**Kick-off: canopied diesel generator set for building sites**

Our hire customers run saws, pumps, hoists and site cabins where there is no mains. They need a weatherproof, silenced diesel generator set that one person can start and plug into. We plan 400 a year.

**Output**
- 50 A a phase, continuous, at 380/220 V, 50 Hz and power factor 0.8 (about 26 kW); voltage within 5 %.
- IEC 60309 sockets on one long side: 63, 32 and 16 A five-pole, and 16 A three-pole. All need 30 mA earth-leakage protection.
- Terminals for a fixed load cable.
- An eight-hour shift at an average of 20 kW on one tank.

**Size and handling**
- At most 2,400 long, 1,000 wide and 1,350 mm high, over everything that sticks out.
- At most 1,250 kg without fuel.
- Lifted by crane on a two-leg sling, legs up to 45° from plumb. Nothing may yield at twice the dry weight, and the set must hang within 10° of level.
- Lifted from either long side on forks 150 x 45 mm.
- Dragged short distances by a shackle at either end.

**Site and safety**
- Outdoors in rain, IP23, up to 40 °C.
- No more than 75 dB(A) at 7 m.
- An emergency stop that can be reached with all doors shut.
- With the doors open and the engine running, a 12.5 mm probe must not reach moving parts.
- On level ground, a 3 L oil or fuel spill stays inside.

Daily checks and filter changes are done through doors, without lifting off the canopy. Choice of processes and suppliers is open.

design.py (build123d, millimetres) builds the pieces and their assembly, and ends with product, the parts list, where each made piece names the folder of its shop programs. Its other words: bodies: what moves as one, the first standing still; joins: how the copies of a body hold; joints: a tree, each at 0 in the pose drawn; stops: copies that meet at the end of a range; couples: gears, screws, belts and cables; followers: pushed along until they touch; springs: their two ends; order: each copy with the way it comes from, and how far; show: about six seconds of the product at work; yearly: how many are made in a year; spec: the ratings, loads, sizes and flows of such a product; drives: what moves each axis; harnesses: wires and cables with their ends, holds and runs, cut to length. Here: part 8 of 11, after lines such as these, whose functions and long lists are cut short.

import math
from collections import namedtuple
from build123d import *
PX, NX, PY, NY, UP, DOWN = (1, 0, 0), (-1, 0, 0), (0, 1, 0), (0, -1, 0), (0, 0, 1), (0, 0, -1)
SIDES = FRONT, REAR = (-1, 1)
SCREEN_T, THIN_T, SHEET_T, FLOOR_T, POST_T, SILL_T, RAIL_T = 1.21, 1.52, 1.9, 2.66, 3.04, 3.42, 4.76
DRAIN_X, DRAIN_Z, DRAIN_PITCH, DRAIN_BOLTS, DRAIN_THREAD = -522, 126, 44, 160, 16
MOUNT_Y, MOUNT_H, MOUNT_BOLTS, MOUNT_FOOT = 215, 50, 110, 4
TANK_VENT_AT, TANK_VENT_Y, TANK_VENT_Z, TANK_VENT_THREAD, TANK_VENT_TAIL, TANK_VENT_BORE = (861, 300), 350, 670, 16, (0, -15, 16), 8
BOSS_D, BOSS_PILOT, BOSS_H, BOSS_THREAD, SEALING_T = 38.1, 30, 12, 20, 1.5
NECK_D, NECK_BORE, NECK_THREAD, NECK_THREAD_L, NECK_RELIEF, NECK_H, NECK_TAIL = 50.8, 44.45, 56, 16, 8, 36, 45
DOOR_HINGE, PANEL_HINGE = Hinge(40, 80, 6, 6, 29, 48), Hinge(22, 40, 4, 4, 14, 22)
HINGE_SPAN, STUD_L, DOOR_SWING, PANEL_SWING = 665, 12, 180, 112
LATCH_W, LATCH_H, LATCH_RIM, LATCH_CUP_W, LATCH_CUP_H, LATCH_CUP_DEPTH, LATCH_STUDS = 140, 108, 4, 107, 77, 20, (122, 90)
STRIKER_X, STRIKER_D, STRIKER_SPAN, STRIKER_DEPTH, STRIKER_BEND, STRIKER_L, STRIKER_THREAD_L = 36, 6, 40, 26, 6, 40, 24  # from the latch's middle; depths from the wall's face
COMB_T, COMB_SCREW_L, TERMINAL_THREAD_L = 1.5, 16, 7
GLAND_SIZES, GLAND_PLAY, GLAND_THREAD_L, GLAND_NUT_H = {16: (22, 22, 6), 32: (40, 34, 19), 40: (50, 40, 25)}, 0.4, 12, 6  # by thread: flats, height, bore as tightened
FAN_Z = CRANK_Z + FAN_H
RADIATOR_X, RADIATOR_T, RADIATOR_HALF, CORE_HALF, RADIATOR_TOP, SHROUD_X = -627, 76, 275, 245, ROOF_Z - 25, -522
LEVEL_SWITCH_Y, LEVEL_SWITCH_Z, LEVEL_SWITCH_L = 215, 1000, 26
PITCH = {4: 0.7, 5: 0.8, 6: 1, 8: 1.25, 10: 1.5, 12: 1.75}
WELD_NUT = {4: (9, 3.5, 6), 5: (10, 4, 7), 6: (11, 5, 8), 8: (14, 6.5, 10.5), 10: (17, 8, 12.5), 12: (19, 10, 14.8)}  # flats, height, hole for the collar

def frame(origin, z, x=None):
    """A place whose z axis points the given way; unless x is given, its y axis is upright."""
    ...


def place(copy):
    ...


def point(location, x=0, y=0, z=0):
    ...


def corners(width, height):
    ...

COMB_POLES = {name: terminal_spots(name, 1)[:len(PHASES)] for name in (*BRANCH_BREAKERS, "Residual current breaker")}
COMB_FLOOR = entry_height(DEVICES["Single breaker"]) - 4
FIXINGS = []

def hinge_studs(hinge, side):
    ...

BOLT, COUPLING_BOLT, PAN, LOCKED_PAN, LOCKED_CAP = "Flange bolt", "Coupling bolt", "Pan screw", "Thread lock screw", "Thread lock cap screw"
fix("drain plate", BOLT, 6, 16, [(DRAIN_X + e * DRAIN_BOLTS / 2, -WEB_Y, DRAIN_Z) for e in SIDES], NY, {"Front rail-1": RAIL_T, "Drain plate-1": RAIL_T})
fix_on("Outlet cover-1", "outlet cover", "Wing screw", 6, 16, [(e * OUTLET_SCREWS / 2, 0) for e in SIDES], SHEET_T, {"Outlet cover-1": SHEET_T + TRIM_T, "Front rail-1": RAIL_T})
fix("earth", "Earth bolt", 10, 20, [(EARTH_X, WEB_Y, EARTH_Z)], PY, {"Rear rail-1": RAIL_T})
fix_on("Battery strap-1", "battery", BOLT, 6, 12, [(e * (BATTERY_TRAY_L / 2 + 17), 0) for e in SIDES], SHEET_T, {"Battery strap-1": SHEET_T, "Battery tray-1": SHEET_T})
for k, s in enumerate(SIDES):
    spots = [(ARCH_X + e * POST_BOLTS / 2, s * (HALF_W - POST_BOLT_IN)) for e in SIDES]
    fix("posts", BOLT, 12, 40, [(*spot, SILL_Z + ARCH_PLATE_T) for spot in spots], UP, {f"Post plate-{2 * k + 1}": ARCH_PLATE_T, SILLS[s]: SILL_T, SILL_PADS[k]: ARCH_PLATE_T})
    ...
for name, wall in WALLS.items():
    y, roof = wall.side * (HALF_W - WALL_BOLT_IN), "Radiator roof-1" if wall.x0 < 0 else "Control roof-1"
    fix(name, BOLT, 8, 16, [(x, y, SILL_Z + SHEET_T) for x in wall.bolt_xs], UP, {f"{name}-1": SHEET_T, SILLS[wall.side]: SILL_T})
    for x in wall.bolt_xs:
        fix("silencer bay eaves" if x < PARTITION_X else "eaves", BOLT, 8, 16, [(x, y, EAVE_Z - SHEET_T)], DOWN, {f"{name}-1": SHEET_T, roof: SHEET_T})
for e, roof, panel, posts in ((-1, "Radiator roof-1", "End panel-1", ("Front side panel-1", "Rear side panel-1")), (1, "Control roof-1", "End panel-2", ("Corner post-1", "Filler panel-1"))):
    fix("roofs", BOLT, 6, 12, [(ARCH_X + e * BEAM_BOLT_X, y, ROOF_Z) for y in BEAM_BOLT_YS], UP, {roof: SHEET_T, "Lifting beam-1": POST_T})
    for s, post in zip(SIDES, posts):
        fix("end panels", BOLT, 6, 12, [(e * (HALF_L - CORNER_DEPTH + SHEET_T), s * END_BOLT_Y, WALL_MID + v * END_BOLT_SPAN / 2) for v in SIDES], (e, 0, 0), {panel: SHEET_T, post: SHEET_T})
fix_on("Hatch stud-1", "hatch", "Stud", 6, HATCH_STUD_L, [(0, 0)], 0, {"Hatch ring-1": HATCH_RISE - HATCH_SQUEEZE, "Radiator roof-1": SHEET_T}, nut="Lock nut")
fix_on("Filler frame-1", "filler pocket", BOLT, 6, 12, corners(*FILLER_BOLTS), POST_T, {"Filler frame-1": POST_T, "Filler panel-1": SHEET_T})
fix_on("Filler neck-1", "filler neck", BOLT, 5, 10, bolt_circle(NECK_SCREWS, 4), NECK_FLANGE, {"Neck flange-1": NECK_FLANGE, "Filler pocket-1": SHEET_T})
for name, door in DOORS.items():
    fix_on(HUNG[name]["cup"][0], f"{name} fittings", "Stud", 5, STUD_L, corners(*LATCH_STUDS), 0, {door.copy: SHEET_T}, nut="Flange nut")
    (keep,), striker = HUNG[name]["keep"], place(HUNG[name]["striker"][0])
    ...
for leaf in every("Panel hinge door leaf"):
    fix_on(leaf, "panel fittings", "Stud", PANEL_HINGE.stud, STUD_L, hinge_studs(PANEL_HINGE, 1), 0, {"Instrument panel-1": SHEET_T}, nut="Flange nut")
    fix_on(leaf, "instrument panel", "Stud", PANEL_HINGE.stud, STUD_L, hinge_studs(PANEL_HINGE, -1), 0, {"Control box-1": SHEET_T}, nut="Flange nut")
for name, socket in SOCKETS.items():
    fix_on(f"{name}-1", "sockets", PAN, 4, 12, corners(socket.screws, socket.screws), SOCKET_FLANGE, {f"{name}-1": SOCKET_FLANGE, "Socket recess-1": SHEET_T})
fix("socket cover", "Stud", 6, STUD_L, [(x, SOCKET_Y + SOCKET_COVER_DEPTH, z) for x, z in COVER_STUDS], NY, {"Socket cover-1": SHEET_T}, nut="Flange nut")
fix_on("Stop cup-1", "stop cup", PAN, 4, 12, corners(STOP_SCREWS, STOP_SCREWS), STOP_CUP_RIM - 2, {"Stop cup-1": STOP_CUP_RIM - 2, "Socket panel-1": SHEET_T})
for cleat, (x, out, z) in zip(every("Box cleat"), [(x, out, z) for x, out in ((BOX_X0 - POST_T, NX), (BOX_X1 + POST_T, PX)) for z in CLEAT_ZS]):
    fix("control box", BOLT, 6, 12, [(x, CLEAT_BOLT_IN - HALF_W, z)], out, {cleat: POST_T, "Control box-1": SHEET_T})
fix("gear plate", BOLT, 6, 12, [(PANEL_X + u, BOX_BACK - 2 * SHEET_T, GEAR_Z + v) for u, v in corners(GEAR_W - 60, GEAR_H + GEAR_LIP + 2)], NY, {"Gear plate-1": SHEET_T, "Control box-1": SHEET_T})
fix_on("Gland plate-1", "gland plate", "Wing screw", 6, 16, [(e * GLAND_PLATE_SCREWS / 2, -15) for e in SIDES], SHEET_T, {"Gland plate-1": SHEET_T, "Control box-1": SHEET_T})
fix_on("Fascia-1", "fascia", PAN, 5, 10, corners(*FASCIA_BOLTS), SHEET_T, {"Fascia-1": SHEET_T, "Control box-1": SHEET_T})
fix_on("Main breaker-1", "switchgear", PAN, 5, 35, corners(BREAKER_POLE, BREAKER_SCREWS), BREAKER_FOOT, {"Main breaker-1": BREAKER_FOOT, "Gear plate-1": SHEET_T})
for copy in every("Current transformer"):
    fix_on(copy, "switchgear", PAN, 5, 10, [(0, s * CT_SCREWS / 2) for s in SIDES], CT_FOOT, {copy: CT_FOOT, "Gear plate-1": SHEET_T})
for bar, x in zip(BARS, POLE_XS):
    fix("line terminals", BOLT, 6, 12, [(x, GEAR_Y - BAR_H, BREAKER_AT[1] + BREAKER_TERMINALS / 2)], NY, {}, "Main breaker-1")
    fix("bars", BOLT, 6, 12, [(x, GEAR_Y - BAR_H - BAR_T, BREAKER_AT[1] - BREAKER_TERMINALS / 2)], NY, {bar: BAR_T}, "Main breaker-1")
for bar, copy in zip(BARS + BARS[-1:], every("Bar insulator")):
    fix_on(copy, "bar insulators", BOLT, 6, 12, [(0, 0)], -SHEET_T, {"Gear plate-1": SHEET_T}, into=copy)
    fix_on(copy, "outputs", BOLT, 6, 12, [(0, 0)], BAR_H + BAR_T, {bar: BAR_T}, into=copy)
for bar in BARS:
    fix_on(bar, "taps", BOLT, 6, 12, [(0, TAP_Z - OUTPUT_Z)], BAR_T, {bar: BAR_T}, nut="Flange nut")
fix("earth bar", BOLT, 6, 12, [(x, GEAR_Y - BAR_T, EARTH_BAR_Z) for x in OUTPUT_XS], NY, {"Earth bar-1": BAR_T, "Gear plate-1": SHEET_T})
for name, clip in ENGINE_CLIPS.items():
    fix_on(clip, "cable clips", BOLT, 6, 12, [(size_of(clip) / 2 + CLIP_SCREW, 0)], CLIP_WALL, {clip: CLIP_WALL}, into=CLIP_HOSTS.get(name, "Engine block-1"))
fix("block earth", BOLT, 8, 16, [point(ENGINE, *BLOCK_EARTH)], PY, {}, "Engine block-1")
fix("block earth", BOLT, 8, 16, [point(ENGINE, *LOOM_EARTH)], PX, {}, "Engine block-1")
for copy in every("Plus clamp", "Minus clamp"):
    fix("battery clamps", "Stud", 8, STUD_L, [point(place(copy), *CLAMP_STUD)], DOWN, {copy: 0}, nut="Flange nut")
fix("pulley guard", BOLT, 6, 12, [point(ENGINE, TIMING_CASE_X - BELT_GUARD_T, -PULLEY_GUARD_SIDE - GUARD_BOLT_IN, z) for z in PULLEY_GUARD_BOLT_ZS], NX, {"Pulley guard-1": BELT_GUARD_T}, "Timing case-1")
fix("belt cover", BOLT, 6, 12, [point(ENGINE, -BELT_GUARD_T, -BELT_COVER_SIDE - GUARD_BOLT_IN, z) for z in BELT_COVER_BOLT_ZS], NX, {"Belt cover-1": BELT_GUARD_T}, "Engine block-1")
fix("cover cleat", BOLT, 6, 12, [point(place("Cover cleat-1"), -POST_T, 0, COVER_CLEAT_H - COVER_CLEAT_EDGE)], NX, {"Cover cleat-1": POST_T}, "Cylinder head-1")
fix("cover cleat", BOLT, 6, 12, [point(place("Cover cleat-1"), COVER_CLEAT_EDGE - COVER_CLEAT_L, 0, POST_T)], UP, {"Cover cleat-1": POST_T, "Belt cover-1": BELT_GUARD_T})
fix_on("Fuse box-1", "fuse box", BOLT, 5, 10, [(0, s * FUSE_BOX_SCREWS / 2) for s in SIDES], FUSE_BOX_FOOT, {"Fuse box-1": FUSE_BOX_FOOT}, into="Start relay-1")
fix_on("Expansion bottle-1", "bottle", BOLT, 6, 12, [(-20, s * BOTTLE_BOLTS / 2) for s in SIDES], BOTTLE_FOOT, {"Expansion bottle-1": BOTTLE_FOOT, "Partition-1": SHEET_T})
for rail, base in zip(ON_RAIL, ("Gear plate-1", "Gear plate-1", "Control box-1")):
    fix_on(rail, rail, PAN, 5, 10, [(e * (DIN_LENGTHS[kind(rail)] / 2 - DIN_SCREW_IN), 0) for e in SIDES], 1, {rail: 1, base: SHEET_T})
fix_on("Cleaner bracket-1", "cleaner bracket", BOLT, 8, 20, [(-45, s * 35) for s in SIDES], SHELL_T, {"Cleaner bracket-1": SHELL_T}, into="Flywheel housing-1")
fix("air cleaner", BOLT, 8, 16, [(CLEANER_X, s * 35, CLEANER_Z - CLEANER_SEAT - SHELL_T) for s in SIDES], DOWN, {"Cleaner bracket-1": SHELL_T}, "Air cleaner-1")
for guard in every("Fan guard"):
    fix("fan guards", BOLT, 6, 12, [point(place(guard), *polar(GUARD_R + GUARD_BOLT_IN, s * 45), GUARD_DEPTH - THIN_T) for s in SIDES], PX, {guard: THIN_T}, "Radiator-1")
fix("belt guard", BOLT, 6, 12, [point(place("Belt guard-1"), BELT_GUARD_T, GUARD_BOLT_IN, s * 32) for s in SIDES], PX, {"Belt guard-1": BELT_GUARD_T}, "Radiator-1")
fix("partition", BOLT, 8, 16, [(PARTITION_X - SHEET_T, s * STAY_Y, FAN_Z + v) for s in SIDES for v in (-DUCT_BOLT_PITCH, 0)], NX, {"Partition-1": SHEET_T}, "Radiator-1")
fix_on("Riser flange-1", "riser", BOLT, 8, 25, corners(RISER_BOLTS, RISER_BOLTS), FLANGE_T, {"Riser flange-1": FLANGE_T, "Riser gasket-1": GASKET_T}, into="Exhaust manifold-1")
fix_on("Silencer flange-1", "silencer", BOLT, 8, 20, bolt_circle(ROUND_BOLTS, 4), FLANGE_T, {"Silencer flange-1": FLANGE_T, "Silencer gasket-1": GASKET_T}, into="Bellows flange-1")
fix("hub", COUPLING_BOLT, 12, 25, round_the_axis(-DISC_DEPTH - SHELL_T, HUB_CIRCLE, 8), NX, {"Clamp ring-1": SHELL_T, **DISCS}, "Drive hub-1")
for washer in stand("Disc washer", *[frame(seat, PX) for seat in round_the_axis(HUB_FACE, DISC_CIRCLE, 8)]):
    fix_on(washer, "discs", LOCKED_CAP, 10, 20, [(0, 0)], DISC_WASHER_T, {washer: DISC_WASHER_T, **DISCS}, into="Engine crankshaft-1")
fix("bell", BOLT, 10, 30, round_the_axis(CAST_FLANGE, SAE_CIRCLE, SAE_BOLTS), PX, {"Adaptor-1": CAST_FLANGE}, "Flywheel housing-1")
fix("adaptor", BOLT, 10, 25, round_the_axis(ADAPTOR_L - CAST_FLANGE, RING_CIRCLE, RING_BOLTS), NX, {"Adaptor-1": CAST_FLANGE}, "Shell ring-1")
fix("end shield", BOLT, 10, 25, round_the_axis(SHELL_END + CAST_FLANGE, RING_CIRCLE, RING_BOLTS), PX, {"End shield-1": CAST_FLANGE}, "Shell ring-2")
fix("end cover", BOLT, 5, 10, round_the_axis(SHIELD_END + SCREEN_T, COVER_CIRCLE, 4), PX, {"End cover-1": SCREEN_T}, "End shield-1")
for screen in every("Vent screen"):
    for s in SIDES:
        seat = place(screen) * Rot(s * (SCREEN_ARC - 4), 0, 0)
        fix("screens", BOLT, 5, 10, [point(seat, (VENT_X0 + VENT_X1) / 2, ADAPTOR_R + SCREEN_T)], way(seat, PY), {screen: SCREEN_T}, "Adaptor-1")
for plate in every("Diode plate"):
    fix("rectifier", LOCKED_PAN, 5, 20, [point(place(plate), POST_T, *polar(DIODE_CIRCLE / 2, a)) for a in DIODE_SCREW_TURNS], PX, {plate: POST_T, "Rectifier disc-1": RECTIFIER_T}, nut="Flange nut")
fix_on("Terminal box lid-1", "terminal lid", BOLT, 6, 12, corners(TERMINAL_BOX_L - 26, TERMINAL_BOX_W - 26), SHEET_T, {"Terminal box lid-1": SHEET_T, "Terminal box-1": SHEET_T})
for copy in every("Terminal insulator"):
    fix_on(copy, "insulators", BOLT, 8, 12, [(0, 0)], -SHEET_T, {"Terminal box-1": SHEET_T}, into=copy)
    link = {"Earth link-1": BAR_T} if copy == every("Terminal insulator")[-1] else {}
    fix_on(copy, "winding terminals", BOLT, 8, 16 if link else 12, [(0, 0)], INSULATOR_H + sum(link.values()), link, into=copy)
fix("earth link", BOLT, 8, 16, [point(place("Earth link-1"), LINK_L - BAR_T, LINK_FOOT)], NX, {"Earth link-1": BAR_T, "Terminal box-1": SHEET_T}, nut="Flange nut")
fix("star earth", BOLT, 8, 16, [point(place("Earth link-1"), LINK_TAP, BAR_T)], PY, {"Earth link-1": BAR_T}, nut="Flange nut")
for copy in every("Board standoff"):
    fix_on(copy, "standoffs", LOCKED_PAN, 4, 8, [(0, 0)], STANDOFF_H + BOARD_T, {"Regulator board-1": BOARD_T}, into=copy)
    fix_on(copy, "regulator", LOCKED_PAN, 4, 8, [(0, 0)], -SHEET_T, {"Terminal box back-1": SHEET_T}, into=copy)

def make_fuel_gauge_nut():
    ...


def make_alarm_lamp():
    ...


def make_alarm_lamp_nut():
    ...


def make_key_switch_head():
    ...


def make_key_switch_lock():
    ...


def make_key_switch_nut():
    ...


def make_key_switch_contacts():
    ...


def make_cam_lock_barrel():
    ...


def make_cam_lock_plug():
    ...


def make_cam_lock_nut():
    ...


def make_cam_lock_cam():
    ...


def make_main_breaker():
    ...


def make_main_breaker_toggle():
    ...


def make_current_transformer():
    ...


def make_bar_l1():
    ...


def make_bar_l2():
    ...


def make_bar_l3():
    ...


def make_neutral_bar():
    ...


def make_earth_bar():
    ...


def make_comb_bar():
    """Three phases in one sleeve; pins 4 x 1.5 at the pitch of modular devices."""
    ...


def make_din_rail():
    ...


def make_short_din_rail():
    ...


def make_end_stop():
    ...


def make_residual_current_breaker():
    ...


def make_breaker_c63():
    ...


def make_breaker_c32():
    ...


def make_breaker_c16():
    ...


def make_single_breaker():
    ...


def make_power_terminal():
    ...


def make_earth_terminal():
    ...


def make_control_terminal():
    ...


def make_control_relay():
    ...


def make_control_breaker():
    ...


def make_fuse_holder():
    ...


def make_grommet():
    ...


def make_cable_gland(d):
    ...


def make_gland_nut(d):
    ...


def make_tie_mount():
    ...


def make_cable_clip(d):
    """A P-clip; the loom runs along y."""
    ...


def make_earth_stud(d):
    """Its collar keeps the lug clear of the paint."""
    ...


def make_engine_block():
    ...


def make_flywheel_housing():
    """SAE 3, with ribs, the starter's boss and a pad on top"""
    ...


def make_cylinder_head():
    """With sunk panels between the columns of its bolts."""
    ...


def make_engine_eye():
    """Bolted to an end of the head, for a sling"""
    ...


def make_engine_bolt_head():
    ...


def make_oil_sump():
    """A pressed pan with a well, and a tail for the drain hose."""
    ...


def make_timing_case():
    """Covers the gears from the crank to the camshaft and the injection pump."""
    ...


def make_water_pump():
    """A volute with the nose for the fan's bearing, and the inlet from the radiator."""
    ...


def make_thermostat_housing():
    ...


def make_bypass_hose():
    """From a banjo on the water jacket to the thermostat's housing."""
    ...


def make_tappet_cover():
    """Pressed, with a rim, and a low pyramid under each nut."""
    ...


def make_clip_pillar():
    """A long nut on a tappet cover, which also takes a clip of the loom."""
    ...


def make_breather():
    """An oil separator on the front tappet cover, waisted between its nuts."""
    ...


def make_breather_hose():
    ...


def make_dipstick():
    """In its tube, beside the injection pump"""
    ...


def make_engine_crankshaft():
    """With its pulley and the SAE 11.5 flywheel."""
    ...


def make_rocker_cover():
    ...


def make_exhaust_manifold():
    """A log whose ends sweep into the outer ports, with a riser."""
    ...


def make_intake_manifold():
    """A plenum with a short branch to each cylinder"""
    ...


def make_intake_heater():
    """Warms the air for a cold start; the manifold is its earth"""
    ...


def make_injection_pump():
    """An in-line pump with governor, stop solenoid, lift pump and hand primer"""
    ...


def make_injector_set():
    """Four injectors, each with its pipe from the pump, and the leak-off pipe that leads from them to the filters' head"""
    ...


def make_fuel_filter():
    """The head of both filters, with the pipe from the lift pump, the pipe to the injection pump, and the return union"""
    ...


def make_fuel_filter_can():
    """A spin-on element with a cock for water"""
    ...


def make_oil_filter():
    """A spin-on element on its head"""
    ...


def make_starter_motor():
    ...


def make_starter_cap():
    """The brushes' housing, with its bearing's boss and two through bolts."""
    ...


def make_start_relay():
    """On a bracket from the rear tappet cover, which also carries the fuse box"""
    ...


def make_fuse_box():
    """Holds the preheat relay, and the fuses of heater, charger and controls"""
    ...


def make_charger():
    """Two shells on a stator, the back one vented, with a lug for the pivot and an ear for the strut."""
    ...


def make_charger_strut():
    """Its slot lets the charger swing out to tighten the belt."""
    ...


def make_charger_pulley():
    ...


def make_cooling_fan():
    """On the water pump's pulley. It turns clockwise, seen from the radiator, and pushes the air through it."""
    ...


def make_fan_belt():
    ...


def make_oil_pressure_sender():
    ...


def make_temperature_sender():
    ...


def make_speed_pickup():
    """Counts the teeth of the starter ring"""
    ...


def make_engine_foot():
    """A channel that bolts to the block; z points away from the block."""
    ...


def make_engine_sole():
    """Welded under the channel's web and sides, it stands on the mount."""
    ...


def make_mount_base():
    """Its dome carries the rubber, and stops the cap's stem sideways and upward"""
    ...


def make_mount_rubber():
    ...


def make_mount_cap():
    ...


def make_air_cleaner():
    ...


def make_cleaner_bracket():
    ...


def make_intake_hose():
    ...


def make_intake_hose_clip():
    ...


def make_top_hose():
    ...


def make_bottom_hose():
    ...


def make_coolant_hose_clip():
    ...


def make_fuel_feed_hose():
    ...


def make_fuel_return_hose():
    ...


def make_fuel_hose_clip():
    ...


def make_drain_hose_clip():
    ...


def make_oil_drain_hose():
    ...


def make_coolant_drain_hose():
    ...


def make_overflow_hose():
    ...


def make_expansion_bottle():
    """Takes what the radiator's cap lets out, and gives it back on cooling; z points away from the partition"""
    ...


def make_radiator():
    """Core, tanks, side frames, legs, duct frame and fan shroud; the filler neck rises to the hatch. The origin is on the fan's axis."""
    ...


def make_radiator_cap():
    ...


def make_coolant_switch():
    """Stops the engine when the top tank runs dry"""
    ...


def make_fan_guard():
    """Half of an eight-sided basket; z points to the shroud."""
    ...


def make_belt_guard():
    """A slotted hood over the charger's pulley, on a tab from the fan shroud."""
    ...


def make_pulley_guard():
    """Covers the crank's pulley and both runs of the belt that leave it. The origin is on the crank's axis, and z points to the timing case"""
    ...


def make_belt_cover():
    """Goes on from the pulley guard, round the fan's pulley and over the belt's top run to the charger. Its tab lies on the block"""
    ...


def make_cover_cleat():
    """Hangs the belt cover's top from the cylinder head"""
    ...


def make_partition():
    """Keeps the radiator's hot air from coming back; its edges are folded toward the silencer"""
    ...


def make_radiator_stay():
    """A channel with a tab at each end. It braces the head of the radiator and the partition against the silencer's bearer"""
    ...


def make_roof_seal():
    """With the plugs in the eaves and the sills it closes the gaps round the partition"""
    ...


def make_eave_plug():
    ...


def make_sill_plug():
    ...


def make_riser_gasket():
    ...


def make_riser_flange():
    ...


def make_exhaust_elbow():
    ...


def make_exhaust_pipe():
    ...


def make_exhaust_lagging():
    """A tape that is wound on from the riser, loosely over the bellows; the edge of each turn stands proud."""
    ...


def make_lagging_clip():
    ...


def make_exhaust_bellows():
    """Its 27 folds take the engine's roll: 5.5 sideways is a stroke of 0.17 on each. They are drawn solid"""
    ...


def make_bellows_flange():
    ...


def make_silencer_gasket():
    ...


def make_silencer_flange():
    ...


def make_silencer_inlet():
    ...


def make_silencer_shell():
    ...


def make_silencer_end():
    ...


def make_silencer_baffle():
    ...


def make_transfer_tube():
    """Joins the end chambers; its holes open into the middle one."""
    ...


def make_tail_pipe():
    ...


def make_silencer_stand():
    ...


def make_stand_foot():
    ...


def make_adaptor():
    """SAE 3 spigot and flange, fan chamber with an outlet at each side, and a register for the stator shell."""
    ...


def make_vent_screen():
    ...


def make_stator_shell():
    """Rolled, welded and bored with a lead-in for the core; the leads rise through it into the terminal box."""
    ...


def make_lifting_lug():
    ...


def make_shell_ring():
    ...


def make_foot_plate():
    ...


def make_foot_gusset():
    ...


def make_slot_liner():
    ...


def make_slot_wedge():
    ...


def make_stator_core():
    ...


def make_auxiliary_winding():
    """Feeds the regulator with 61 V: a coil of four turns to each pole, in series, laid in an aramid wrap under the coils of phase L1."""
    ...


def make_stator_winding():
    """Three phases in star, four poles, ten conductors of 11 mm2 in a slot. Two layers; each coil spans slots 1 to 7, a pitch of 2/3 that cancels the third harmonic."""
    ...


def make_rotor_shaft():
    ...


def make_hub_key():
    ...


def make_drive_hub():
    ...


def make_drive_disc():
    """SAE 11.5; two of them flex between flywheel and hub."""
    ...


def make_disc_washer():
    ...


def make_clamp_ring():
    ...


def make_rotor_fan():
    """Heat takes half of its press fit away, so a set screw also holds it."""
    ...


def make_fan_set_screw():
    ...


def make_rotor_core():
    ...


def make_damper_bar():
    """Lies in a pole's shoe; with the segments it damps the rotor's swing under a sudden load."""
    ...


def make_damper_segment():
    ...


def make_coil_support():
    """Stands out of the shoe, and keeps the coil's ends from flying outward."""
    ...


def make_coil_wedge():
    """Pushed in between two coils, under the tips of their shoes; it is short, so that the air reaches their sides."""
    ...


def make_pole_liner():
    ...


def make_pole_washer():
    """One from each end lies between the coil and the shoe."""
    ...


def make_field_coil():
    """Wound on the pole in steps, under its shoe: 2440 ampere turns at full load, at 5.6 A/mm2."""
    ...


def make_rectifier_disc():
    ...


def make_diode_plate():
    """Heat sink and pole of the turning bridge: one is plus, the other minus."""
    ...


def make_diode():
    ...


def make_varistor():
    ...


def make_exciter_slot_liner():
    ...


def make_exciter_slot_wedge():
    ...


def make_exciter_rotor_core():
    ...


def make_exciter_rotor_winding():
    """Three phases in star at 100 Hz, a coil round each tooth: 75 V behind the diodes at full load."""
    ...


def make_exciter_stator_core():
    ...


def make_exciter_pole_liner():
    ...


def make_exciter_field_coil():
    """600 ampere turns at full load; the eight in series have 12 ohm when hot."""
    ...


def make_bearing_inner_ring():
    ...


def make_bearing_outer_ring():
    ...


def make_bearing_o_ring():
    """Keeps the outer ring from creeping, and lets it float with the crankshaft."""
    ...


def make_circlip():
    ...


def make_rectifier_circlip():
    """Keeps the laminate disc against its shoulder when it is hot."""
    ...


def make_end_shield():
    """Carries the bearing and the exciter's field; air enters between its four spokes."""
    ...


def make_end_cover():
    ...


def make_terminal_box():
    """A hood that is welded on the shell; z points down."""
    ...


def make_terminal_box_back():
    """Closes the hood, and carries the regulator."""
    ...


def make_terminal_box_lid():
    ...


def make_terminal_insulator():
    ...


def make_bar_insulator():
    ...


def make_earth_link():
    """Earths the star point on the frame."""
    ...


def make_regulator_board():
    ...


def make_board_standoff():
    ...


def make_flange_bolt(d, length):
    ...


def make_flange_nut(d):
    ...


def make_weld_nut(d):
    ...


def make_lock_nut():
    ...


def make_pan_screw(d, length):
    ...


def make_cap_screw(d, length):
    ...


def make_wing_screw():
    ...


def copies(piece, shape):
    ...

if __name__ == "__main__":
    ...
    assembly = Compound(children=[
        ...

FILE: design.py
        *copies("Fuel gauge nut", make_fuel_gauge_nut()),  # Fuel gauge nut
        *copies("Alarm lamp", make_alarm_lamp()),  # Alarm lamp
        *copies("Alarm lamp nut", make_alarm_lamp_nut()),  # Alarm lamp nut
        *copies("Key switch head", make_key_switch_head()),  # Key switch head
        *copies("Key switch lock", make_key_switch_lock()),  # Key switch lock
        *copies("Key switch nut", make_key_switch_nut()),  # Key switch nut
        *copies("Key switch contacts", make_key_switch_contacts()),  # Key switch contacts
        *copies("Cam lock barrel", make_cam_lock_barrel()),  # Cam lock barrel
        *copies("Cam lock plug", make_cam_lock_plug()),  # Cam lock plug
        *copies("Cam lock nut", make_cam_lock_nut()),  # Cam lock nut
        *copies("Cam lock cam", make_cam_lock_cam()),  # Cam lock cam
        *copies("Main breaker", make_main_breaker()),  # Main breaker
        *copies("Main breaker toggle", make_main_breaker_toggle()),  # Main breaker toggle
        *copies("Current transformer", make_current_transformer()),  # Current transformer
        *copies("Bar L1", make_bar_l1()),  # Bar L1
        *copies("Bar L2", make_bar_l2()),  # Bar L2
        *copies("Bar L3", make_bar_l3()),  # Bar L3
        *copies("Neutral bar", make_neutral_bar()),  # Neutral bar
        *copies("Bar insulator", make_bar_insulator()),  # Bar insulator
        *copies("Earth bar", make_earth_bar()),  # Earth bar
        *copies("DIN rail", make_din_rail()),  # DIN rail
        *copies("End stop", make_end_stop()),  # End stop
        *copies("Single breaker", make_single_breaker()),  # Single breaker
        *copies("Breaker C16", make_breaker_c16()),  # Breaker C16
        *copies("Breaker C32", make_breaker_c32()),  # Breaker C32
        *copies("Breaker C63", make_breaker_c63()),  # Breaker C63
        *copies("Residual current breaker", make_residual_current_breaker()),  # Residual current breaker
        *copies("Short DIN rail", make_short_din_rail()),  # Short DIN rail
        *copies("Power terminal", make_power_terminal()),  # Power terminal
        *copies("Earth terminal", make_earth_terminal()),  # Earth terminal
        *copies("Control terminal", make_control_terminal()),  # Control terminal
        *copies("Control breaker", make_control_breaker()),  # Control breaker
        *copies("Control relay", make_control_relay()),  # Control relay
        *copies("Fuse holder", make_fuse_holder()),  # Fuse holder
        *copies("Comb bar", make_comb_bar()),  # Comb bar
        *copies("Pan screw M5x16", make_pan_screw(5, 16)),  # Pan screw M5x16
        *copies("Engine block", make_engine_block()),  # Engine block
        *copies("Engine crankshaft", make_engine_crankshaft()),  # Engine crankshaft
        *copies("Flywheel housing", make_flywheel_housing()),  # Flywheel housing
        *copies("Cylinder head", make_cylinder_head()),  # Cylinder head
        *copies("Rocker cover", make_rocker_cover()),  # Rocker cover
        *copies("Oil sump", make_oil_sump()),  # Oil sump
        *copies("Timing case", make_timing_case()),  # Timing case
        *copies("Water pump", make_water_pump()),  # Water pump
        *copies("Thermostat housing", make_thermostat_housing()),  # Thermostat housing
        *copies("Bypass hose", make_bypass_hose()),  # Bypass hose
        *copies("Breather", make_breather()),  # Breather
        *copies("Breather hose", make_breather_hose()),  # Breather hose
        *copies("Dipstick", make_dipstick()),  # Dipstick
        *copies("Exhaust manifold", make_exhaust_manifold()),  # Exhaust manifold
        *copies("Intake manifold", make_intake_manifold()),  # Intake manifold
        *copies("Intake heater", make_intake_heater()),  # Intake heater
        *copies("Injection pump", make_injection_pump()),  # Injection pump
        *copies("Injector set", make_injector_set()),  # Injector set
        *copies("Fuel filter", make_fuel_filter()),  # Fuel filter
        *copies("Oil filter", make_oil_filter()),  # Oil filter
        *copies("Starter motor", make_starter_motor()),  # Starter motor
        *copies("Starter cap", make_starter_cap()),  # Starter cap
        *copies("Start relay", make_start_relay()),  # Start relay
        *copies("Charger", make_charger()),  # Charger
        *copies("Charger strut", make_charger_strut()),  # Charger strut
        *copies("Charger pulley", make_charger_pulley()),  # Charger pulley
        *copies("Cooling fan", make_cooling_fan()),  # Cooling fan
        *copies("Fan belt", make_fan_belt()),  # Fan belt
        *copies("Oil pressure sender", make_oil_pressure_sender()),  # Oil pressure sender
        *copies("Temperature sender", make_temperature_sender()),  # Temperature sender
        *copies("Speed pickup", make_speed_pickup()),  # Speed pickup
        *copies("Tappet cover", make_tappet_cover()),  # Tappet cover
        *copies("Fuel filter can", make_fuel_filter_can()),  # Fuel filter can
        *copies("Engine eye", make_engine_eye()),  # Engine eye
        *copies("Clip pillar", make_clip_pillar()),  # Clip pillar
        *copies("Engine bolt head", make_engine_bolt_head()),  # Engine bolt head
        *copies("Top hose", make_top_hose()),  # Top hose
        *copies("Bottom hose", make_bottom_hose()),  # Bottom hose
        *copies("Intake hose", make_intake_hose()),  # Intake hose
        *copies("Fuel feed hose", make_fuel_feed_hose()),  # Fuel feed hose
        *copies("Fuel return hose", make_fuel_return_hose()),  # Fuel return hose
        *copies("Oil drain hose", make_oil_drain_hose()),  # Oil drain hose
        *copies("Fuse box", make_fuse_box()),  # Fuse box
        *copies("Mount base", make_mount_base()),  # Mount base
        *copies("Mount rubber", make_mount_rubber()),  # Mount rubber
        *copies("Mount cap", make_mount_cap()),  # Mount cap
        *copies("Engine foot", make_engine_foot()),  # Engine foot
        *copies("Engine sole", make_engine_sole()),  # Engine sole
        *copies("Air cleaner", make_air_cleaner()),  # Air cleaner
        *copies("Cleaner bracket", make_cleaner_bracket()),  # Cleaner bracket
        *copies("Intake hose clip", make_intake_hose_clip()),  # Intake hose clip
        *copies("Radiator", make_radiator()),  # Radiator
        *copies("Radiator cap", make_radiator_cap()),  # Radiator cap
        *copies("Coolant hose clip", make_coolant_hose_clip()),  # Coolant hose clip
        *copies("Coolant drain hose", make_coolant_drain_hose()),  # Coolant drain hose
        *copies("Coolant switch", make_coolant_switch()),  # Coolant switch
        *copies("Expansion bottle", make_expansion_bottle()),  # Expansion bottle
        *copies("Overflow hose", make_overflow_hose()),  # Overflow hose
        *copies("Drain hose clip", make_drain_hose_clip()),  # Drain hose clip
        *copies("Fuel hose clip", make_fuel_hose_clip()),  # Fuel hose clip
        *copies("Fan guard", make_fan_guard()),  # Fan guard
        *copies("Belt guard", make_belt_guard()),  # Belt guard
        *copies("Pulley guard", make_pulley_guard()),  # Pulley guard
        *copies("Belt cover", make_belt_cover()),  # Belt cover
        *copies("Cover cleat", make_cover_cleat()),  # Cover cleat
        *copies("Partition", make_partition()),  # Partition
        *copies("Roof seal", make_roof_seal()),  # Roof seal
        *copies("Eave plug", make_eave_plug()),  # Eave plug
        *copies("Sill plug", make_sill_plug()),  # Sill plug
        *copies("Riser gasket", make_riser_gasket()),  # Riser gasket
        *copies("Riser flange", make_riser_flange()),  # Riser flange
        *copies("Exhaust elbow", make_exhaust_elbow()),  # Exhaust elbow
        *copies("Exhaust pipe", make_exhaust_pipe()),  # Exhaust pipe
        *copies("Exhaust lagging", make_exhaust_lagging()),  # Exhaust lagging
        *copies("Lagging clip", make_lagging_clip()),  # Lagging clip
        *copies("Exhaust bellows", make_exhaust_bellows()),  # Exhaust bellows
        *copies("Bellows flange", make_bellows_flange()),  # Bellows flange
        *copies("Silencer gasket", make_silencer_gasket()),  # Silencer gasket
        *copies("Silencer flange", make_silencer_flange()),  # Silencer flange
        *copies("Silencer inlet", make_silencer_inlet()),  # Silencer inlet
        *copies("Silencer shell", make_silencer_shell()),  # Silencer shell
        *copies("Silencer end", make_silencer_end()),  # Silencer end
        *copies("Silencer baffle", make_silencer_baffle()),  # Silencer baffle
        *copies("Transfer tube", make_transfer_tube()),  # Transfer tube
        *copies("Tail pipe", make_tail_pipe()),  # Tail pipe
        *copies("Silencer stand", make_silencer_stand()),  # Silencer stand
        *copies("Stand foot", make_stand_foot()),  # Stand foot
        *copies("Radiator stay", make_radiator_stay()),  # Radiator stay
        *copies("Adaptor", make_adaptor()),  # Adaptor
        *copies("Rotor shaft", make_rotor_shaft()),  # Rotor shaft
        *copies("Drive hub", make_drive_hub()),  # Drive hub
        *copies("Clamp ring", make_clamp_ring()),  # Clamp ring
        *copies("Rotor fan", make_rotor_fan()),  # Rotor fan
        *copies("Stator shell", make_stator_shell()),  # Stator shell
        *copies("Stator core", make_stator_core()),  # Stator core
        *copies("Stator winding", make_stator_winding()),  # Stator winding
        *copies("Auxiliary winding", make_auxiliary_winding()),  # Auxiliary winding
        *copies("Rotor core", make_rotor_core()),  # Rotor core
        *copies("Rectifier disc", make_rectifier_disc()),  # Rectifier disc
        *copies("Exciter rotor core", make_exciter_rotor_core()),  # Exciter rotor core
        *copies("Exciter rotor winding", make_exciter_rotor_winding()),  # Exciter rotor winding
        *copies("Exciter stator core", make_exciter_stator_core()),  # Exciter stator core
        *copies("End shield", make_end_shield()),  # End shield
        *copies("End cover", make_end_cover()),  # End cover
        *copies("Foot plate", make_foot_plate()),  # Foot plate
        *copies("Lifting lug", make_lifting_lug()),  # Lifting lug
        *copies("Varistor", make_varistor()),  # Varistor
        *copies("Bearing inner ring", make_bearing_inner_ring()),  # Bearing inner ring
        *copies("Bearing outer ring", make_bearing_outer_ring()),  # Bearing outer ring
        *copies("Bearing O-ring", make_bearing_o_ring()),  # Bearing O-ring
        *copies("Circlip", make_circlip()),  # Circlip
        *copies("Rectifier circlip", make_rectifier_circlip()),  # Rectifier circlip
        *copies("Fan set screw", make_fan_set_screw()),  # Fan set screw
        *copies("Hub key", make_hub_key()),  # Hub key
        *copies("Drive disc", make_drive_disc()),  # Drive disc
        *copies("Shell ring", make_shell_ring()),  # Shell ring
        *copies("Vent screen", make_vent_screen()),  # Vent screen
        *copies("Field coil", make_field_coil()),  # Field coil
        *copies("Damper bar", make_damper_bar()),  # Damper bar
        *copies("Damper segment", make_damper_segment()),  # Damper segment
        *copies("Coil support", make_coil_support()),  # Coil support
        *copies("Coil wedge", make_coil_wedge()),  # Coil wedge
        *copies("Exciter field coil", make_exciter_field_coil()),  # Exciter field coil
        *copies("Pole liner", make_pole_liner()),  # Pole liner
        *copies("Pole washer", make_pole_washer()),  # Pole washer
        *copies("Exciter pole liner", make_exciter_pole_liner()),  # Exciter pole liner
        *copies("Slot liner", make_slot_liner()),  # Slot liner
        *copies("Slot wedge", make_slot_wedge()),  # Slot wedge
        *copies("Exciter slot liner", make_exciter_slot_liner()),  # Exciter slot liner
        *copies("Exciter slot wedge", make_exciter_slot_wedge()),  # Exciter slot wedge
        *copies("Diode plate", make_diode_plate()),  # Diode plate
        *copies("Diode", make_diode()),  # Diode
        *copies("Foot gusset", make_foot_gusset()),  # Foot gusset
        *copies("Terminal box", make_terminal_box()),  # Terminal box
        *copies("Terminal box back", make_terminal_box_back()),  # Terminal box back
        *copies("Terminal box lid", make_terminal_box_lid()),  # Terminal box lid
        *copies("Terminal insulator", make_terminal_insulator()),  # Terminal insulator
        *copies("Earth link", make_earth_link()),  # Earth link
        *copies("Regulator board", make_regulator_board()),  # Regulator board
        *copies("Board standoff", make_board_standoff()),  # Board standoff
        *copies("Cable gland 40", make_cable_gland(40)),  # Cable gland 40
        *copies("Gland nut 40", make_gland_nut(40)),  # Gland nut 40
        *copies("Cable gland 32", make_cable_gland(32)),  # Cable gland 32
        *copies("Gland nut 32", make_gland_nut(32)),  # Gland nut 32
        *copies("Cable gland 16", make_cable_gland(16)),  # Cable gland 16
        *copies("Gland nut 16", make_gland_nut(16)),  # Gland nut 16
        *copies("Grommet", make_grommet()),  # Grommet
        *copies("Earth stud M6", make_earth_stud(6)),  # Earth stud M6
        *copies("Flange nut M6", make_flange_nut(6)),  # Flange nut M6
        *copies("Earth stud M8", make_earth_stud(8)),  # Earth stud M8
        *copies("Flange nut M8", make_flange_nut(8)),  # Flange nut M8
        *copies("Tie mount", make_tie_mount()),  # Tie mount
        *copies("Cable clip 14", make_cable_clip(14)),  # Cable clip 14
        *copies("Cable clip 19", make_cable_clip(19)),  # Cable clip 19
        *copies("Cable clip 10", make_cable_clip(10)),  # Cable clip 10
        *copies("Flange bolt M6x16", make_flange_bolt(6, 16)),  # Flange bolt M6x16
        *copies("Weld nut M6", make_weld_nut(6)),  # Weld nut M6
        *copies("Wing screw M6x16", make_wing_screw()),  # Wing screw M6x16
        *copies("Earth bolt M10x20", make_flange_bolt(10, 20)),  # Earth bolt M10x20
        *copies("Weld nut M10", make_weld_nut(10)),  # Weld nut M10
        *copies("Flange bolt M6x12", make_flange_bolt(6, 12)),  # Flange bolt M6x12
        *copies("Flange bolt M12x40", make_flange_bolt(12, 40)),  # Flange bolt M12x40
        *copies("Weld nut M12", make_weld_nut(12)),  # Weld nut M12
        *copies("Flange bolt M10x20", make_flange_bolt(10, 20)),  # Flange bolt M10x20
        *copies("Flange bolt M10x25", make_flange_bolt(10, 25)),  # Flange bolt M10x25
        *copies("Flange bolt M12x25", make_flange_bolt(12, 25)),  # Flange bolt M12x25
        *copies("Flange bolt M8x16", make_flange_bolt(8, 16)),  # Flange bolt M8x16
        *copies("Weld nut M8", make_weld_nut(8)),  # Weld nut M8
        *copies("Lock nut M6", make_lock_nut()),  # Lock nut M6
        *copies("Flange bolt M5x10", make_flange_bolt(5, 10)),  # Flange bolt M5x10
        *copies("Weld nut M5", make_weld_nut(5)),  # Weld nut M5
        *copies("Flange nut M5", make_flange_nut(5)),  # Flange nut M5
        *copies("Flange nut M4", make_flange_nut(4)),  # Flange nut M4
        *copies("Pan screw M4x12", make_pan_screw(4, 12)),  # Pan screw M4x12
        *copies("Weld nut M4", make_weld_nut(4)),  # Weld nut M4
        *copies("Pan screw M5x10", make_pan_screw(5, 10)),  # Pan screw M5x10
        *copies("Pan screw M5x35", make_pan_screw(5, 35)),  # Pan screw M5x35
        *copies("Flange bolt M8x20", make_flange_bolt(8, 20)),  # Flange bolt M8x20
        *copies("Flange bolt M8x25", make_flange_bolt(8, 25)),  # Flange bolt M8x25
        *copies("Coupling bolt M12x25", make_flange_bolt(12, 25)),  # Coupling bolt M12x25
        *copies("Disc washer", make_disc_washer()),  # Disc washer
        *copies("Thread lock cap screw M10x20", make_cap_screw(10, 20)),  # Thread lock cap screw M10x20
        *copies("Flange bolt M10x30", make_flange_bolt(10, 30)),  # Flange bolt M10x30
        *copies("Thread lock screw M5x20", make_pan_screw(5, 20)),  # Thread lock screw M5x20
        *copies("Flange bolt M8x12", make_flange_bolt(8, 12)),  # Flange bolt M8x12
        *copies("Thread lock screw M4x8", make_pan_screw(4, 8)),  # Thread lock screw M4x8
    ])


# ================================================================ what each piece is
GREY, BLACK, SILVER, ZINC = "#4e5260 paint", "#1b1c1f paint", "#b9bcc0 paint", "zinc steel"
DIESEL = "diesel engine, 4 cylinders in line, 4.1 L, water cooled, 36 kW at 1500 rpm, SAE 3 housing, 11.5 flywheel, 12 V starter, charger and stop solenoid"
BELL_MOUNT = "captive bell mount with rebound washer, natural rubber, 200 kg, M12, holes at 110"
CANOPY_HINGE = "canopy hinge 80 x 80, 180 degrees, stainless, 4 studs M6"
SMALL_HINGE = "panel hinge 44 x 40, 4 studs M4"
SLAM_LATCH = "paddle slam latch 140 x 108, stainless, locking, 4 studs M5"
STOP_SWITCH = "emergency stop switch 22 mm, mushroom 40, turn to release, 2 NC 10 A"
CONTROLLER = "generator set controller 8-35 V DC 3 W, with display, cut-out 116 x 90"
KEY_SWITCH = "key switch 22 mm, off and on, 1 NO 10 A"
CAM_LOCK = "cam lock 19 x 10, cranked cam 35"
MAIN_BREAKER = "moulded-case circuit breaker 3-pole 63 A 400 V 25 kA, with shunt trip 12 V and voltage taps"


def made(material, finish, *names, **more):
    return {name: {"folder": name.lower().replace(" ", "_"), "material": material, "finish": finish, **more} for name in names}


def bought(sold_as, material, finish, grams, *threads):
    return {"bought": sold_as, "material": material, "finish": finish, "grams": grams} | ({"threads": list(threads)} if threads else {})


def xyz(vector):
    return [round(value, 3) + 0.0 for value in Vector(vector)]


def thread(male, d, pitch, start, end, where=Location()):
    return {"male": male, "d": d, "pitch": pitch, "from": xyz(point(where, z=start)), "to": xyz(point(where, z=end))}


def studs(d, spots, root=0, length=STUD_L):
    return [thread(True, d, PITCH[d], root, root + length, Pos(*spot)) for spot in spots]


def tapped(piece):
    """The holes of a bought unit that the machine's screws go into."""
    return [thread(False, f.d, PITCH[f.d], -f.grip, -f.length - 3, place(f.into).inverse() * f.at) for f in FIXINGS if f.into == f"{piece}-1"]


def inserts(height, d):
    return [thread(False, d, PITCH[d], 0, 0.4 * height), thread(False, d, PITCH[d], height, 0.6 * height)]


def comb_threads(name):
    return [thread(False, 5, PITCH[5], COMB_FLOOR + 8 + TERMINAL_THREAD_L, COMB_FLOOR + 8, Pos(*spot)) for spot in COMB_POLES[name]]

HEAD_GRAMS = {5: 2.7, 6: 4.5, 8: 10.7, 10: 21, 12: 36.3}
NUT_GRAMS, WELD_NUT_GRAMS = {4: 1, 5: 1.9, 6: 3.2, 8: 7.7}, {4: 1.3, 5: 2, 6: 2.9, 8: 5.1, 10: 8, 12: 11.5}


def fastener(name):
    """The catalogue's entry for a screw or nut of the screwed joints."""
    sort, _, size = name.rpartition(" M")
    d, length = [int(number or 0) for number in size.partition("x")[::2]]
    if sort in (PAN, LOCKED_PAN):
        return {"bought": f"ISO7045 M{size}"}
    if sort == LOCKED_CAP:
        return {"bought": f"ISO4762 M{size}"}
    if sort == "Lock nut":
        return {"bought": f"ISO7040 M{d}"}
    if sort == "Weld nut":
        return bought(f"hexagon weld nut M{d}, DIN 929", "mild steel S235", GREY, WELD_NUT_GRAMS[d], thread(False, d, PITCH[d], 0, WELD_NUT[d][1]))
    if sort == "Flange nut":
        return bought(f"serrated flange nut M{d}, class 8, zinc plated, DIN 6923", "steel, class 8", ZINC, NUT_GRAMS[d], thread(False, d, PITCH[d], 0, d))
    male = thread(True, d, PITCH[d], 0, -length)
    if sort == "Wing screw":
        return bought(f"wing screw M{d} x {length}, DIN 316, zinc steel", "steel", ZINC, 14.2, male)
    lock, grade = ("thread lock patch", "class 10.9") if sort == COUPLING_BOLT else ("serrated", "class 8.8")
    return bought(f"hex flange bolt M{d} x {length}, {lock}, {grade}, zinc plated, DIN 6921", f"steel, {grade}", ZINC, round(HEAD_GRAMS[d] + d * d * length / 200, 1), male)


PIECES = {
    **made("mild steel S235", GREY, "Front rail", "Rear rail", "Nose strap", "Rail rib", "Fork tube", "Floor plate", "End plate", "Front sill", "Rear sill",
           "Sill gusset", "Bearer", "Tank shell", "Tank end", "Tank spigot", "Tank boss", "Centre post", "Post plate", "Post rib", "Load pad", "Lifting beam",
           "Lifting eye", "Filler frame", "Box cleat", "Radiator hatch", "Tray wall", "Tank sleeper", "Tank bottom", "Beam doubler", "Keep plate", "Radiator stay"),
    **made("steel DC01", GREY, "Outlet cover", "Battery tray", "Front side panel", "Rear side panel", "Socket panel", "Corner post", "Filler panel", "Radiator roof",
           "Control roof", "Roof cap", "Roof bow", "End panel", "Inlet hood", "Filler pocket", "Engine door", "Alternator door", "Control door", "Long door band",
           "Short door band", "Long ledge", "Short ledge", "Outlet baffle", "Heat shield", "Door hood", "Socket recess",
           "Socket cover", "Control box", "Fascia", "Partition"),
    **made("steel DC01", BLACK, "Battery strap", "Instrument panel", "Fan guard", "Belt guard", "Pulley guard", "Belt cover", "Vent screen", "End cover", "Terminal box",
           "Terminal box back", "Terminal box lid"),
    **made("mild steel S235", BLACK, "Cleaner bracket", "Cover cleat", "Stator shell", "Shell ring", "Foot plate", "Foot gusset", "Lifting lug"),
    **made("mild steel S235", ZINC, "Drain plate", "Neck flange", "Engine foot", "Engine sole", "Clamp ring"),
    **made("mild steel S235", ZINC, "Filler neck", threads=[thread(True, NECK_THREAD, 3, NECK_H, NECK_H - NECK_THREAD_L)]),
    **made("steel DC01", ZINC, "Gear plate", "Gland plate"),
    **made("mild steel S235", "steel", "Tank baffle", "Transfer tube"),
    **made("steel DC01", "steel", "Silencer baffle"),
    **made("mild steel S235", SILVER, "Riser flange", "Exhaust pipe", "Bellows flange", "Silencer flange", "Silencer inlet", "Tail pipe",
           "Silencer stand", "Stand foot"),
    **made("steel DC01", SILVER, "Silencer shell", "Silencer end"),
    **made("aluminium 5052-H32", "aluminium", "Rating plate", "Diode plate"),
    **made("foam", "#2c2d30 foam", "Filler lining", "Hood lining", "Roof seal", "Eave plug", "Sill plug"),
    **made("ceramic fibre board", "#2c2d30 fabric", "Side lining", "Baffle lining"),
    **made("rubber", "black rubber", "Hatch ring", "Battery pad"),
    **made("cast iron", BLACK, "Adaptor", "End shield"),
    **made("aluminium A356", "aluminium", "Rotor fan"),
    **made("steel C45", "bright steel", "Rotor shaft", "Drive hub", "Drive disc", "Coil support"),
    **made("copper ETP", "copper", "Damper bar", "Damper segment"),
    **made("copper ETP", "tin", "Bar L1", "Bar L2", "Bar L3", "Neutral bar", "Earth bar", "Earth link"),
    **made("pultruded GRP", "#c9c39a plastic", "Coil wedge", "Slot wedge", "Exciter slot wedge"),
    **made("electrical steel M400-50A", "steel", "Stator core", "Rotor core", "Exciter rotor core", "Exciter stator core"),
    **made("copper winding", "copper", "Stator winding", "Auxiliary winding", "Field coil", "Exciter rotor winding", "Exciter field coil"),
    **made("G10 laminate", "#a9b287 plastic", "Rectifier disc"),
    **made("aramid paper", "#e6dcc0 paper", "Slot liner", "Exciter slot liner", "Pole washer"),
    **made("insulation winding", "#e6dcc0 paper", "Pole liner", "Exciter pole liner"),
    **made("FR4", "green plastic", "Regulator board"),
    "Engine block": bought(DIESEL, "cast iron", BLACK, 127000, *tapped("Engine block")),
    "Engine crankshaft": bought(DIESEL, "steel", BLACK, 58000, *tapped("Engine crankshaft")),
    "Flywheel housing": bought(DIESEL, "cast iron", BLACK, 27000, *tapped("Flywheel housing")),
    "Cylinder head": bought(DIESEL, "cast iron", BLACK, 38000, *tapped("Cylinder head")),
    "Rocker cover": bought(DIESEL, "aluminium A380", "aluminium", 2000),
    "Oil sump": bought(DIESEL, "steel", BLACK, 14000),
    "Timing case": bought(DIESEL, "cast iron", BLACK, 15000, *tapped("Timing case")),
    "Water pump": bought(DIESEL, "cast iron", BLACK, 2900),
    "Thermostat housing": bought(DIESEL, "cast iron", BLACK, 2000),
    "Tappet cover": bought(DIESEL, "steel", BLACK, 350),
    "Breather": bought(DIESEL, "steel", BLACK, 300),
    "Breather hose": bought(DIESEL, "NBR rubber", "black rubber", 40),
    "Bypass hose": bought(DIESEL, "EPDM rubber", "black rubber", 90),
    "Dipstick": bought(DIESEL, "steel", ZINC, 70),
    "Engine eye": bought(DIESEL, "steel", BLACK, 370),
    "Engine bolt head": bought(DIESEL, "steel", ZINC, 10),
    "Exhaust manifold": bought(DIESEL, "cast iron", "#55524f paint", 3700, *tapped("Exhaust manifold")),
    "Intake manifold": bought(DIESEL, "aluminium A380", "aluminium", 2300),
    "Intake heater": bought(DIESEL, "steel", ZINC, 40),
    "Clip pillar": bought(DIESEL, "steel", ZINC, 24, *tapped("Clip pillar")),
    "Injection pump": bought(DIESEL, "steel", BLACK, 11000),
    "Injector set": bought(DIESEL, "steel", ZINC, 1100),
    "Fuel filter": bought(DIESEL, "aluminium A380", "aluminium", 900, *tapped("Fuel filter")),
    "Fuel filter can": bought(DIESEL, "steel", "white paint", 450),
    "Oil filter": bought(DIESEL, "steel", "white paint", 1200),
    "Starter motor": bought(DIESEL, "steel", BLACK, 8500),
    "Starter cap": bought(DIESEL, "aluminium A380", "aluminium", 400),
    "Start relay": bought(DIESEL, "steel", ZINC, 750, *tapped("Start relay")),
    "Charger": bought(DIESEL, "aluminium A380", "aluminium", 4500),
    "Charger strut": bought(DIESEL, "steel", ZINC, 130),
    "Charger pulley": bought(DIESEL, "steel", ZINC, 400),
    "Cooling fan": bought(DIESEL, "PA6", "black plastic", 2200),
    "Fan belt": bought(DIESEL, "EPDM rubber", "black rubber", 120),
    "Oil pressure sender": bought(DIESEL, "steel", "brass", 140),
    "Temperature sender": bought(DIESEL, "brass", "brass", 40),
    "Speed pickup": bought(DIESEL, "stainless steel 304", "stainless steel", 70),
    "Fuse box": bought("sealed fuse and relay box 12 V with leads: relay 40 A, blade fuses 15, 20 and 30 A", "PA6", "black plastic", 130),
    "Expansion bottle": bought("coolant expansion bottle 1.4 L with vented cap, hose tail 10", "HDPE", "#e8e6dc plastic", 190),
    "Overflow hose": bought("coolant hose 10 x 17, 470 long", "EPDM rubber", "black rubber", 80),
    "Radiator": bought("radiator for a 36 kW diesel engine, core 490 x 490, with shroud, duct frame, long filler neck and legs", "aluminium", BLACK, 25000,
        *tapped("Radiator"), thread(False, 12, 1.5, RADIATOR_T / 2, RADIATOR_T / 2 - 15, frame((0, LEVEL_SWITCH_Y, LEVEL_SWITCH_Z - FAN_Z), PX)),
        thread(True, 44, 3, RADIATOR_TOP - FAN_Z, RADIATOR_TOP - FAN_Z - 12)),
    "Radiator cap": bought("radiator pressure cap M44 x 3, 0.7 bar", "steel", ZINC, 70, thread(False, 44, 3, -10, 0)),
    "Coolant switch": bought("coolant level switch M12 x 1.5, 12 V, two leads", "brass", "brass", 55, thread(True, 12, 1.5, 0, -12)),
    "Air cleaner": bought("dry air cleaner 170 x 310, outlet 56", "steel", BLACK, 3200, *tapped("Air cleaner")),
    "Mount base": bought(BELL_MOUNT, "steel", ZINC, 430),
    "Mount rubber": bought(BELL_MOUNT, "rubber", "black rubber", 60),
    "Mount cap": bought(BELL_MOUNT, "steel", ZINC, 280, thread(False, 12, PITCH[12], MOUNT_H, MOUNT_H - 25)),
    "Battery": bought("starter battery 12 V 80 Ah, 278 x 175 x 190", "PP", "black plastic", 18500),
    "Top hose": bought("coolant hose 34 x 42, straight", "EPDM rubber", "black rubber", 90),
    "Bottom hose": bought("coolant hose 34 x 42, elbow", "EPDM rubber", "black rubber", 160),
    "Intake hose": bought("air hose 56 x 64, elbow", "EPDM rubber", "black rubber", 210),
    "Filler hose": bought("fuel filler hose 51 x 60", "NBR rubber", "black rubber", 250),
    "Fuel feed hose": bought("fuel hose 8 x 14, 400 long", "NBR rubber", "black rubber", 50),
    "Fuel return hose": bought("fuel hose 8 x 14, 500 long", "NBR rubber", "black rubber", 65),
    "Oil drain hose": bought("oil hose 10 x 17", "NBR rubber", "black rubber", 100),
    "Coolant drain hose": bought("coolant hose 10 x 17", "EPDM rubber", "black rubber", 100),
    "Filler hose clip": bought("worm-drive hose clip 50-70", "stainless steel 304", "stainless steel", 17) | {"flexible": True},
    "Intake hose clip": bought("worm-drive hose clip 60-80", "stainless steel 304", "stainless steel", 18) | {"flexible": True},
    "Lagging clip": bought("worm-drive hose clip 70-90", "stainless steel 304", "stainless steel", 19) | {"flexible": True},
    "Coolant hose clip": bought("worm-drive hose clip 32-50", "stainless steel 304", "stainless steel", 13) | {"flexible": True},
    "Drain hose clip": bought("spring band hose clip 17", "spring steel", ZINC, 5) | {"flexible": True},
    "Fuel hose clip": bought("spring band hose clip 14", "spring steel", ZINC, 4) | {"flexible": True},
    "Fuel standpipe": bought("fuel standpipe M20 x 1.5, hose tail 8", "steel", ZINC, 85, thread(True, BOSS_THREAD, 1.5, 0, -BOSS_H)),
    "Level sender": bought("fuel level sender M20 x 1.5, 0-190 ohm", "stainless steel 304", "stainless steel", 160, thread(True, BOSS_THREAD, 1.5, 0, -BOSS_H)),
    "Vent standpipe": bought("tank vent fitting M20 x 1.5 with dip tube and bleed hole, hose tail 10", "steel", ZINC, 70, thread(True, BOSS_THREAD, 1.5, 0, -BOSS_H)),
    "Vent hose": bought("fuel hose 10 x 17, 440 long", "NBR rubber", "black rubber", 80),
    "Vent elbow": bought("bulkhead elbow M16 x 1.5, hose tail 10", "steel", ZINC, 90, thread(True, TANK_VENT_THREAD, 1.5, 0, -GLAND_THREAD_L)),
    "Vent cap": bought("breather cap M16 x 1.5", "steel", ZINC, 28, thread(False, TANK_VENT_THREAD, 1.5, -SHEET_T, -GLAND_THREAD_L - 3)),
    "Tank drain plug": bought("hexagon screw plug M20 x 1.5, DIN 910", "steel", ZINC, 68, thread(True, BOSS_THREAD, 1.5, 0, -BOSS_H - 2)),
    "Sealing ring": bought("copper sealing ring 20 x 26 x 1.5, DIN 7603 A", "copper", "copper", 2.8),
    "Drain fitting": bought("drain fitting M16 x 1.5 with plug, hose tail 10", "brass", "brass", 60, thread(True, DRAIN_THREAD, 1.5, 0, -13)),
    "Fuel cap": bought("fuel cap M56 x 3, vented", "zinc die-cast", "chrome", 180, thread(False, NECK_THREAD, 3, -14, 0)),
    "Exhaust elbow": bought("exhaust elbow 50.8 x 1.5, 90 degrees", "mild steel S235", SILVER, 320),
    "Exhaust bellows": bought("exhaust bellows 50.8 x 240, two plies of 0.25, weld ends", "stainless steel 304", "stainless steel", 480),
    "Exhaust lagging": bought("glass-fibre exhaust wrap, 50 wide", "glass-fibre fabric", "#d9d9d4 fabric", 450),
    "Riser gasket": bought("exhaust gasket 48, square, 4 holes", "graphite", "grey", 12),
    "Silencer gasket": bought("exhaust gasket 48, round, 4 holes", "graphite", "grey", 16),
    "Hinge frame leaf": bought(CANOPY_HINGE, "stainless steel 304", "stainless steel", 180, *studs(DOOR_HINGE.stud, hinge_studs(DOOR_HINGE, -1))),
    "Hinge door leaf": bought(CANOPY_HINGE, "stainless steel 304", "stainless steel", 155, *studs(DOOR_HINGE.stud, hinge_studs(DOOR_HINGE, 1))),
    "Panel hinge frame leaf": bought(SMALL_HINGE, "zinc die-cast", BLACK, 30, *studs(PANEL_HINGE.stud, hinge_studs(PANEL_HINGE, -1))),
    "Panel hinge door leaf": bought(SMALL_HINGE, "zinc die-cast", BLACK, 26, *studs(PANEL_HINGE.stud, hinge_studs(PANEL_HINGE, 1))),
    "Latch cup": bought(SLAM_LATCH, "stainless steel 304", "stainless steel", 330, *studs(5, corners(*LATCH_STUDS))),
    "Latch paddle": bought(SLAM_LATCH, "stainless steel 304", "stainless steel", 110),
    "Latch bolt": bought(SLAM_LATCH, "steel", ZINC, 120),
    "Long latch bolt": bought(SLAM_LATCH, "steel", ZINC, 145),
    "Latch spring": bought(SLAM_LATCH, "spring steel", ZINC, 3),
    "Striker": bought("latch striker, square U-bolt M6, legs 40 long at 40", "steel", ZINC, 24,
        *studs(STRIKER_D, [(0, s * STRIKER_SPAN / 2) for s in SIDES], STRIKER_L - STRIKER_THREAD_L, STRIKER_THREAD_L)),
    "Long door seal": bought("edge clip seal with sponge bulb 13 high, ring for an opening 557 x 820", "EPDM foam", "black rubber", 330),
    "Short door seal": bought("edge clip seal with sponge bulb 13 high, ring for an opening 488 x 820", "EPDM foam", "black rubber", 310),
    "Long door mat": bought("pyramid acoustic foam 22, self-adhesive, 513 x 309", "foam", "#2c2d30 foam", 80),
    "Short door mat": bought("pyramid acoustic foam 22, self-adhesive, 444 x 309", "foam", "#2c2d30 foam", 70),
    "Roof lining": bought("pyramid acoustic foam 22, self-adhesive, 750 x 358", "foam", "#2c2d30 foam", 135),
    "Hatch lining": bought("pyramid acoustic foam 22, self-adhesive, 321 x 272", "foam", "#2c2d30 foam", 45),
    "Window rubber": bought("glazing rubber for 2 mm sheet and 4 mm glass", "EPDM rubber", "black rubber", 180),
    "Window pane": bought("toughened glass 362 x 220 x 4", "glass", "clear", 790),
    "Blue socket": bought("IEC 60309 panel socket 16 A 230 V 2P+E, IP44, sprung lid", "PA6", "#2a4fb0 plastic", 95),
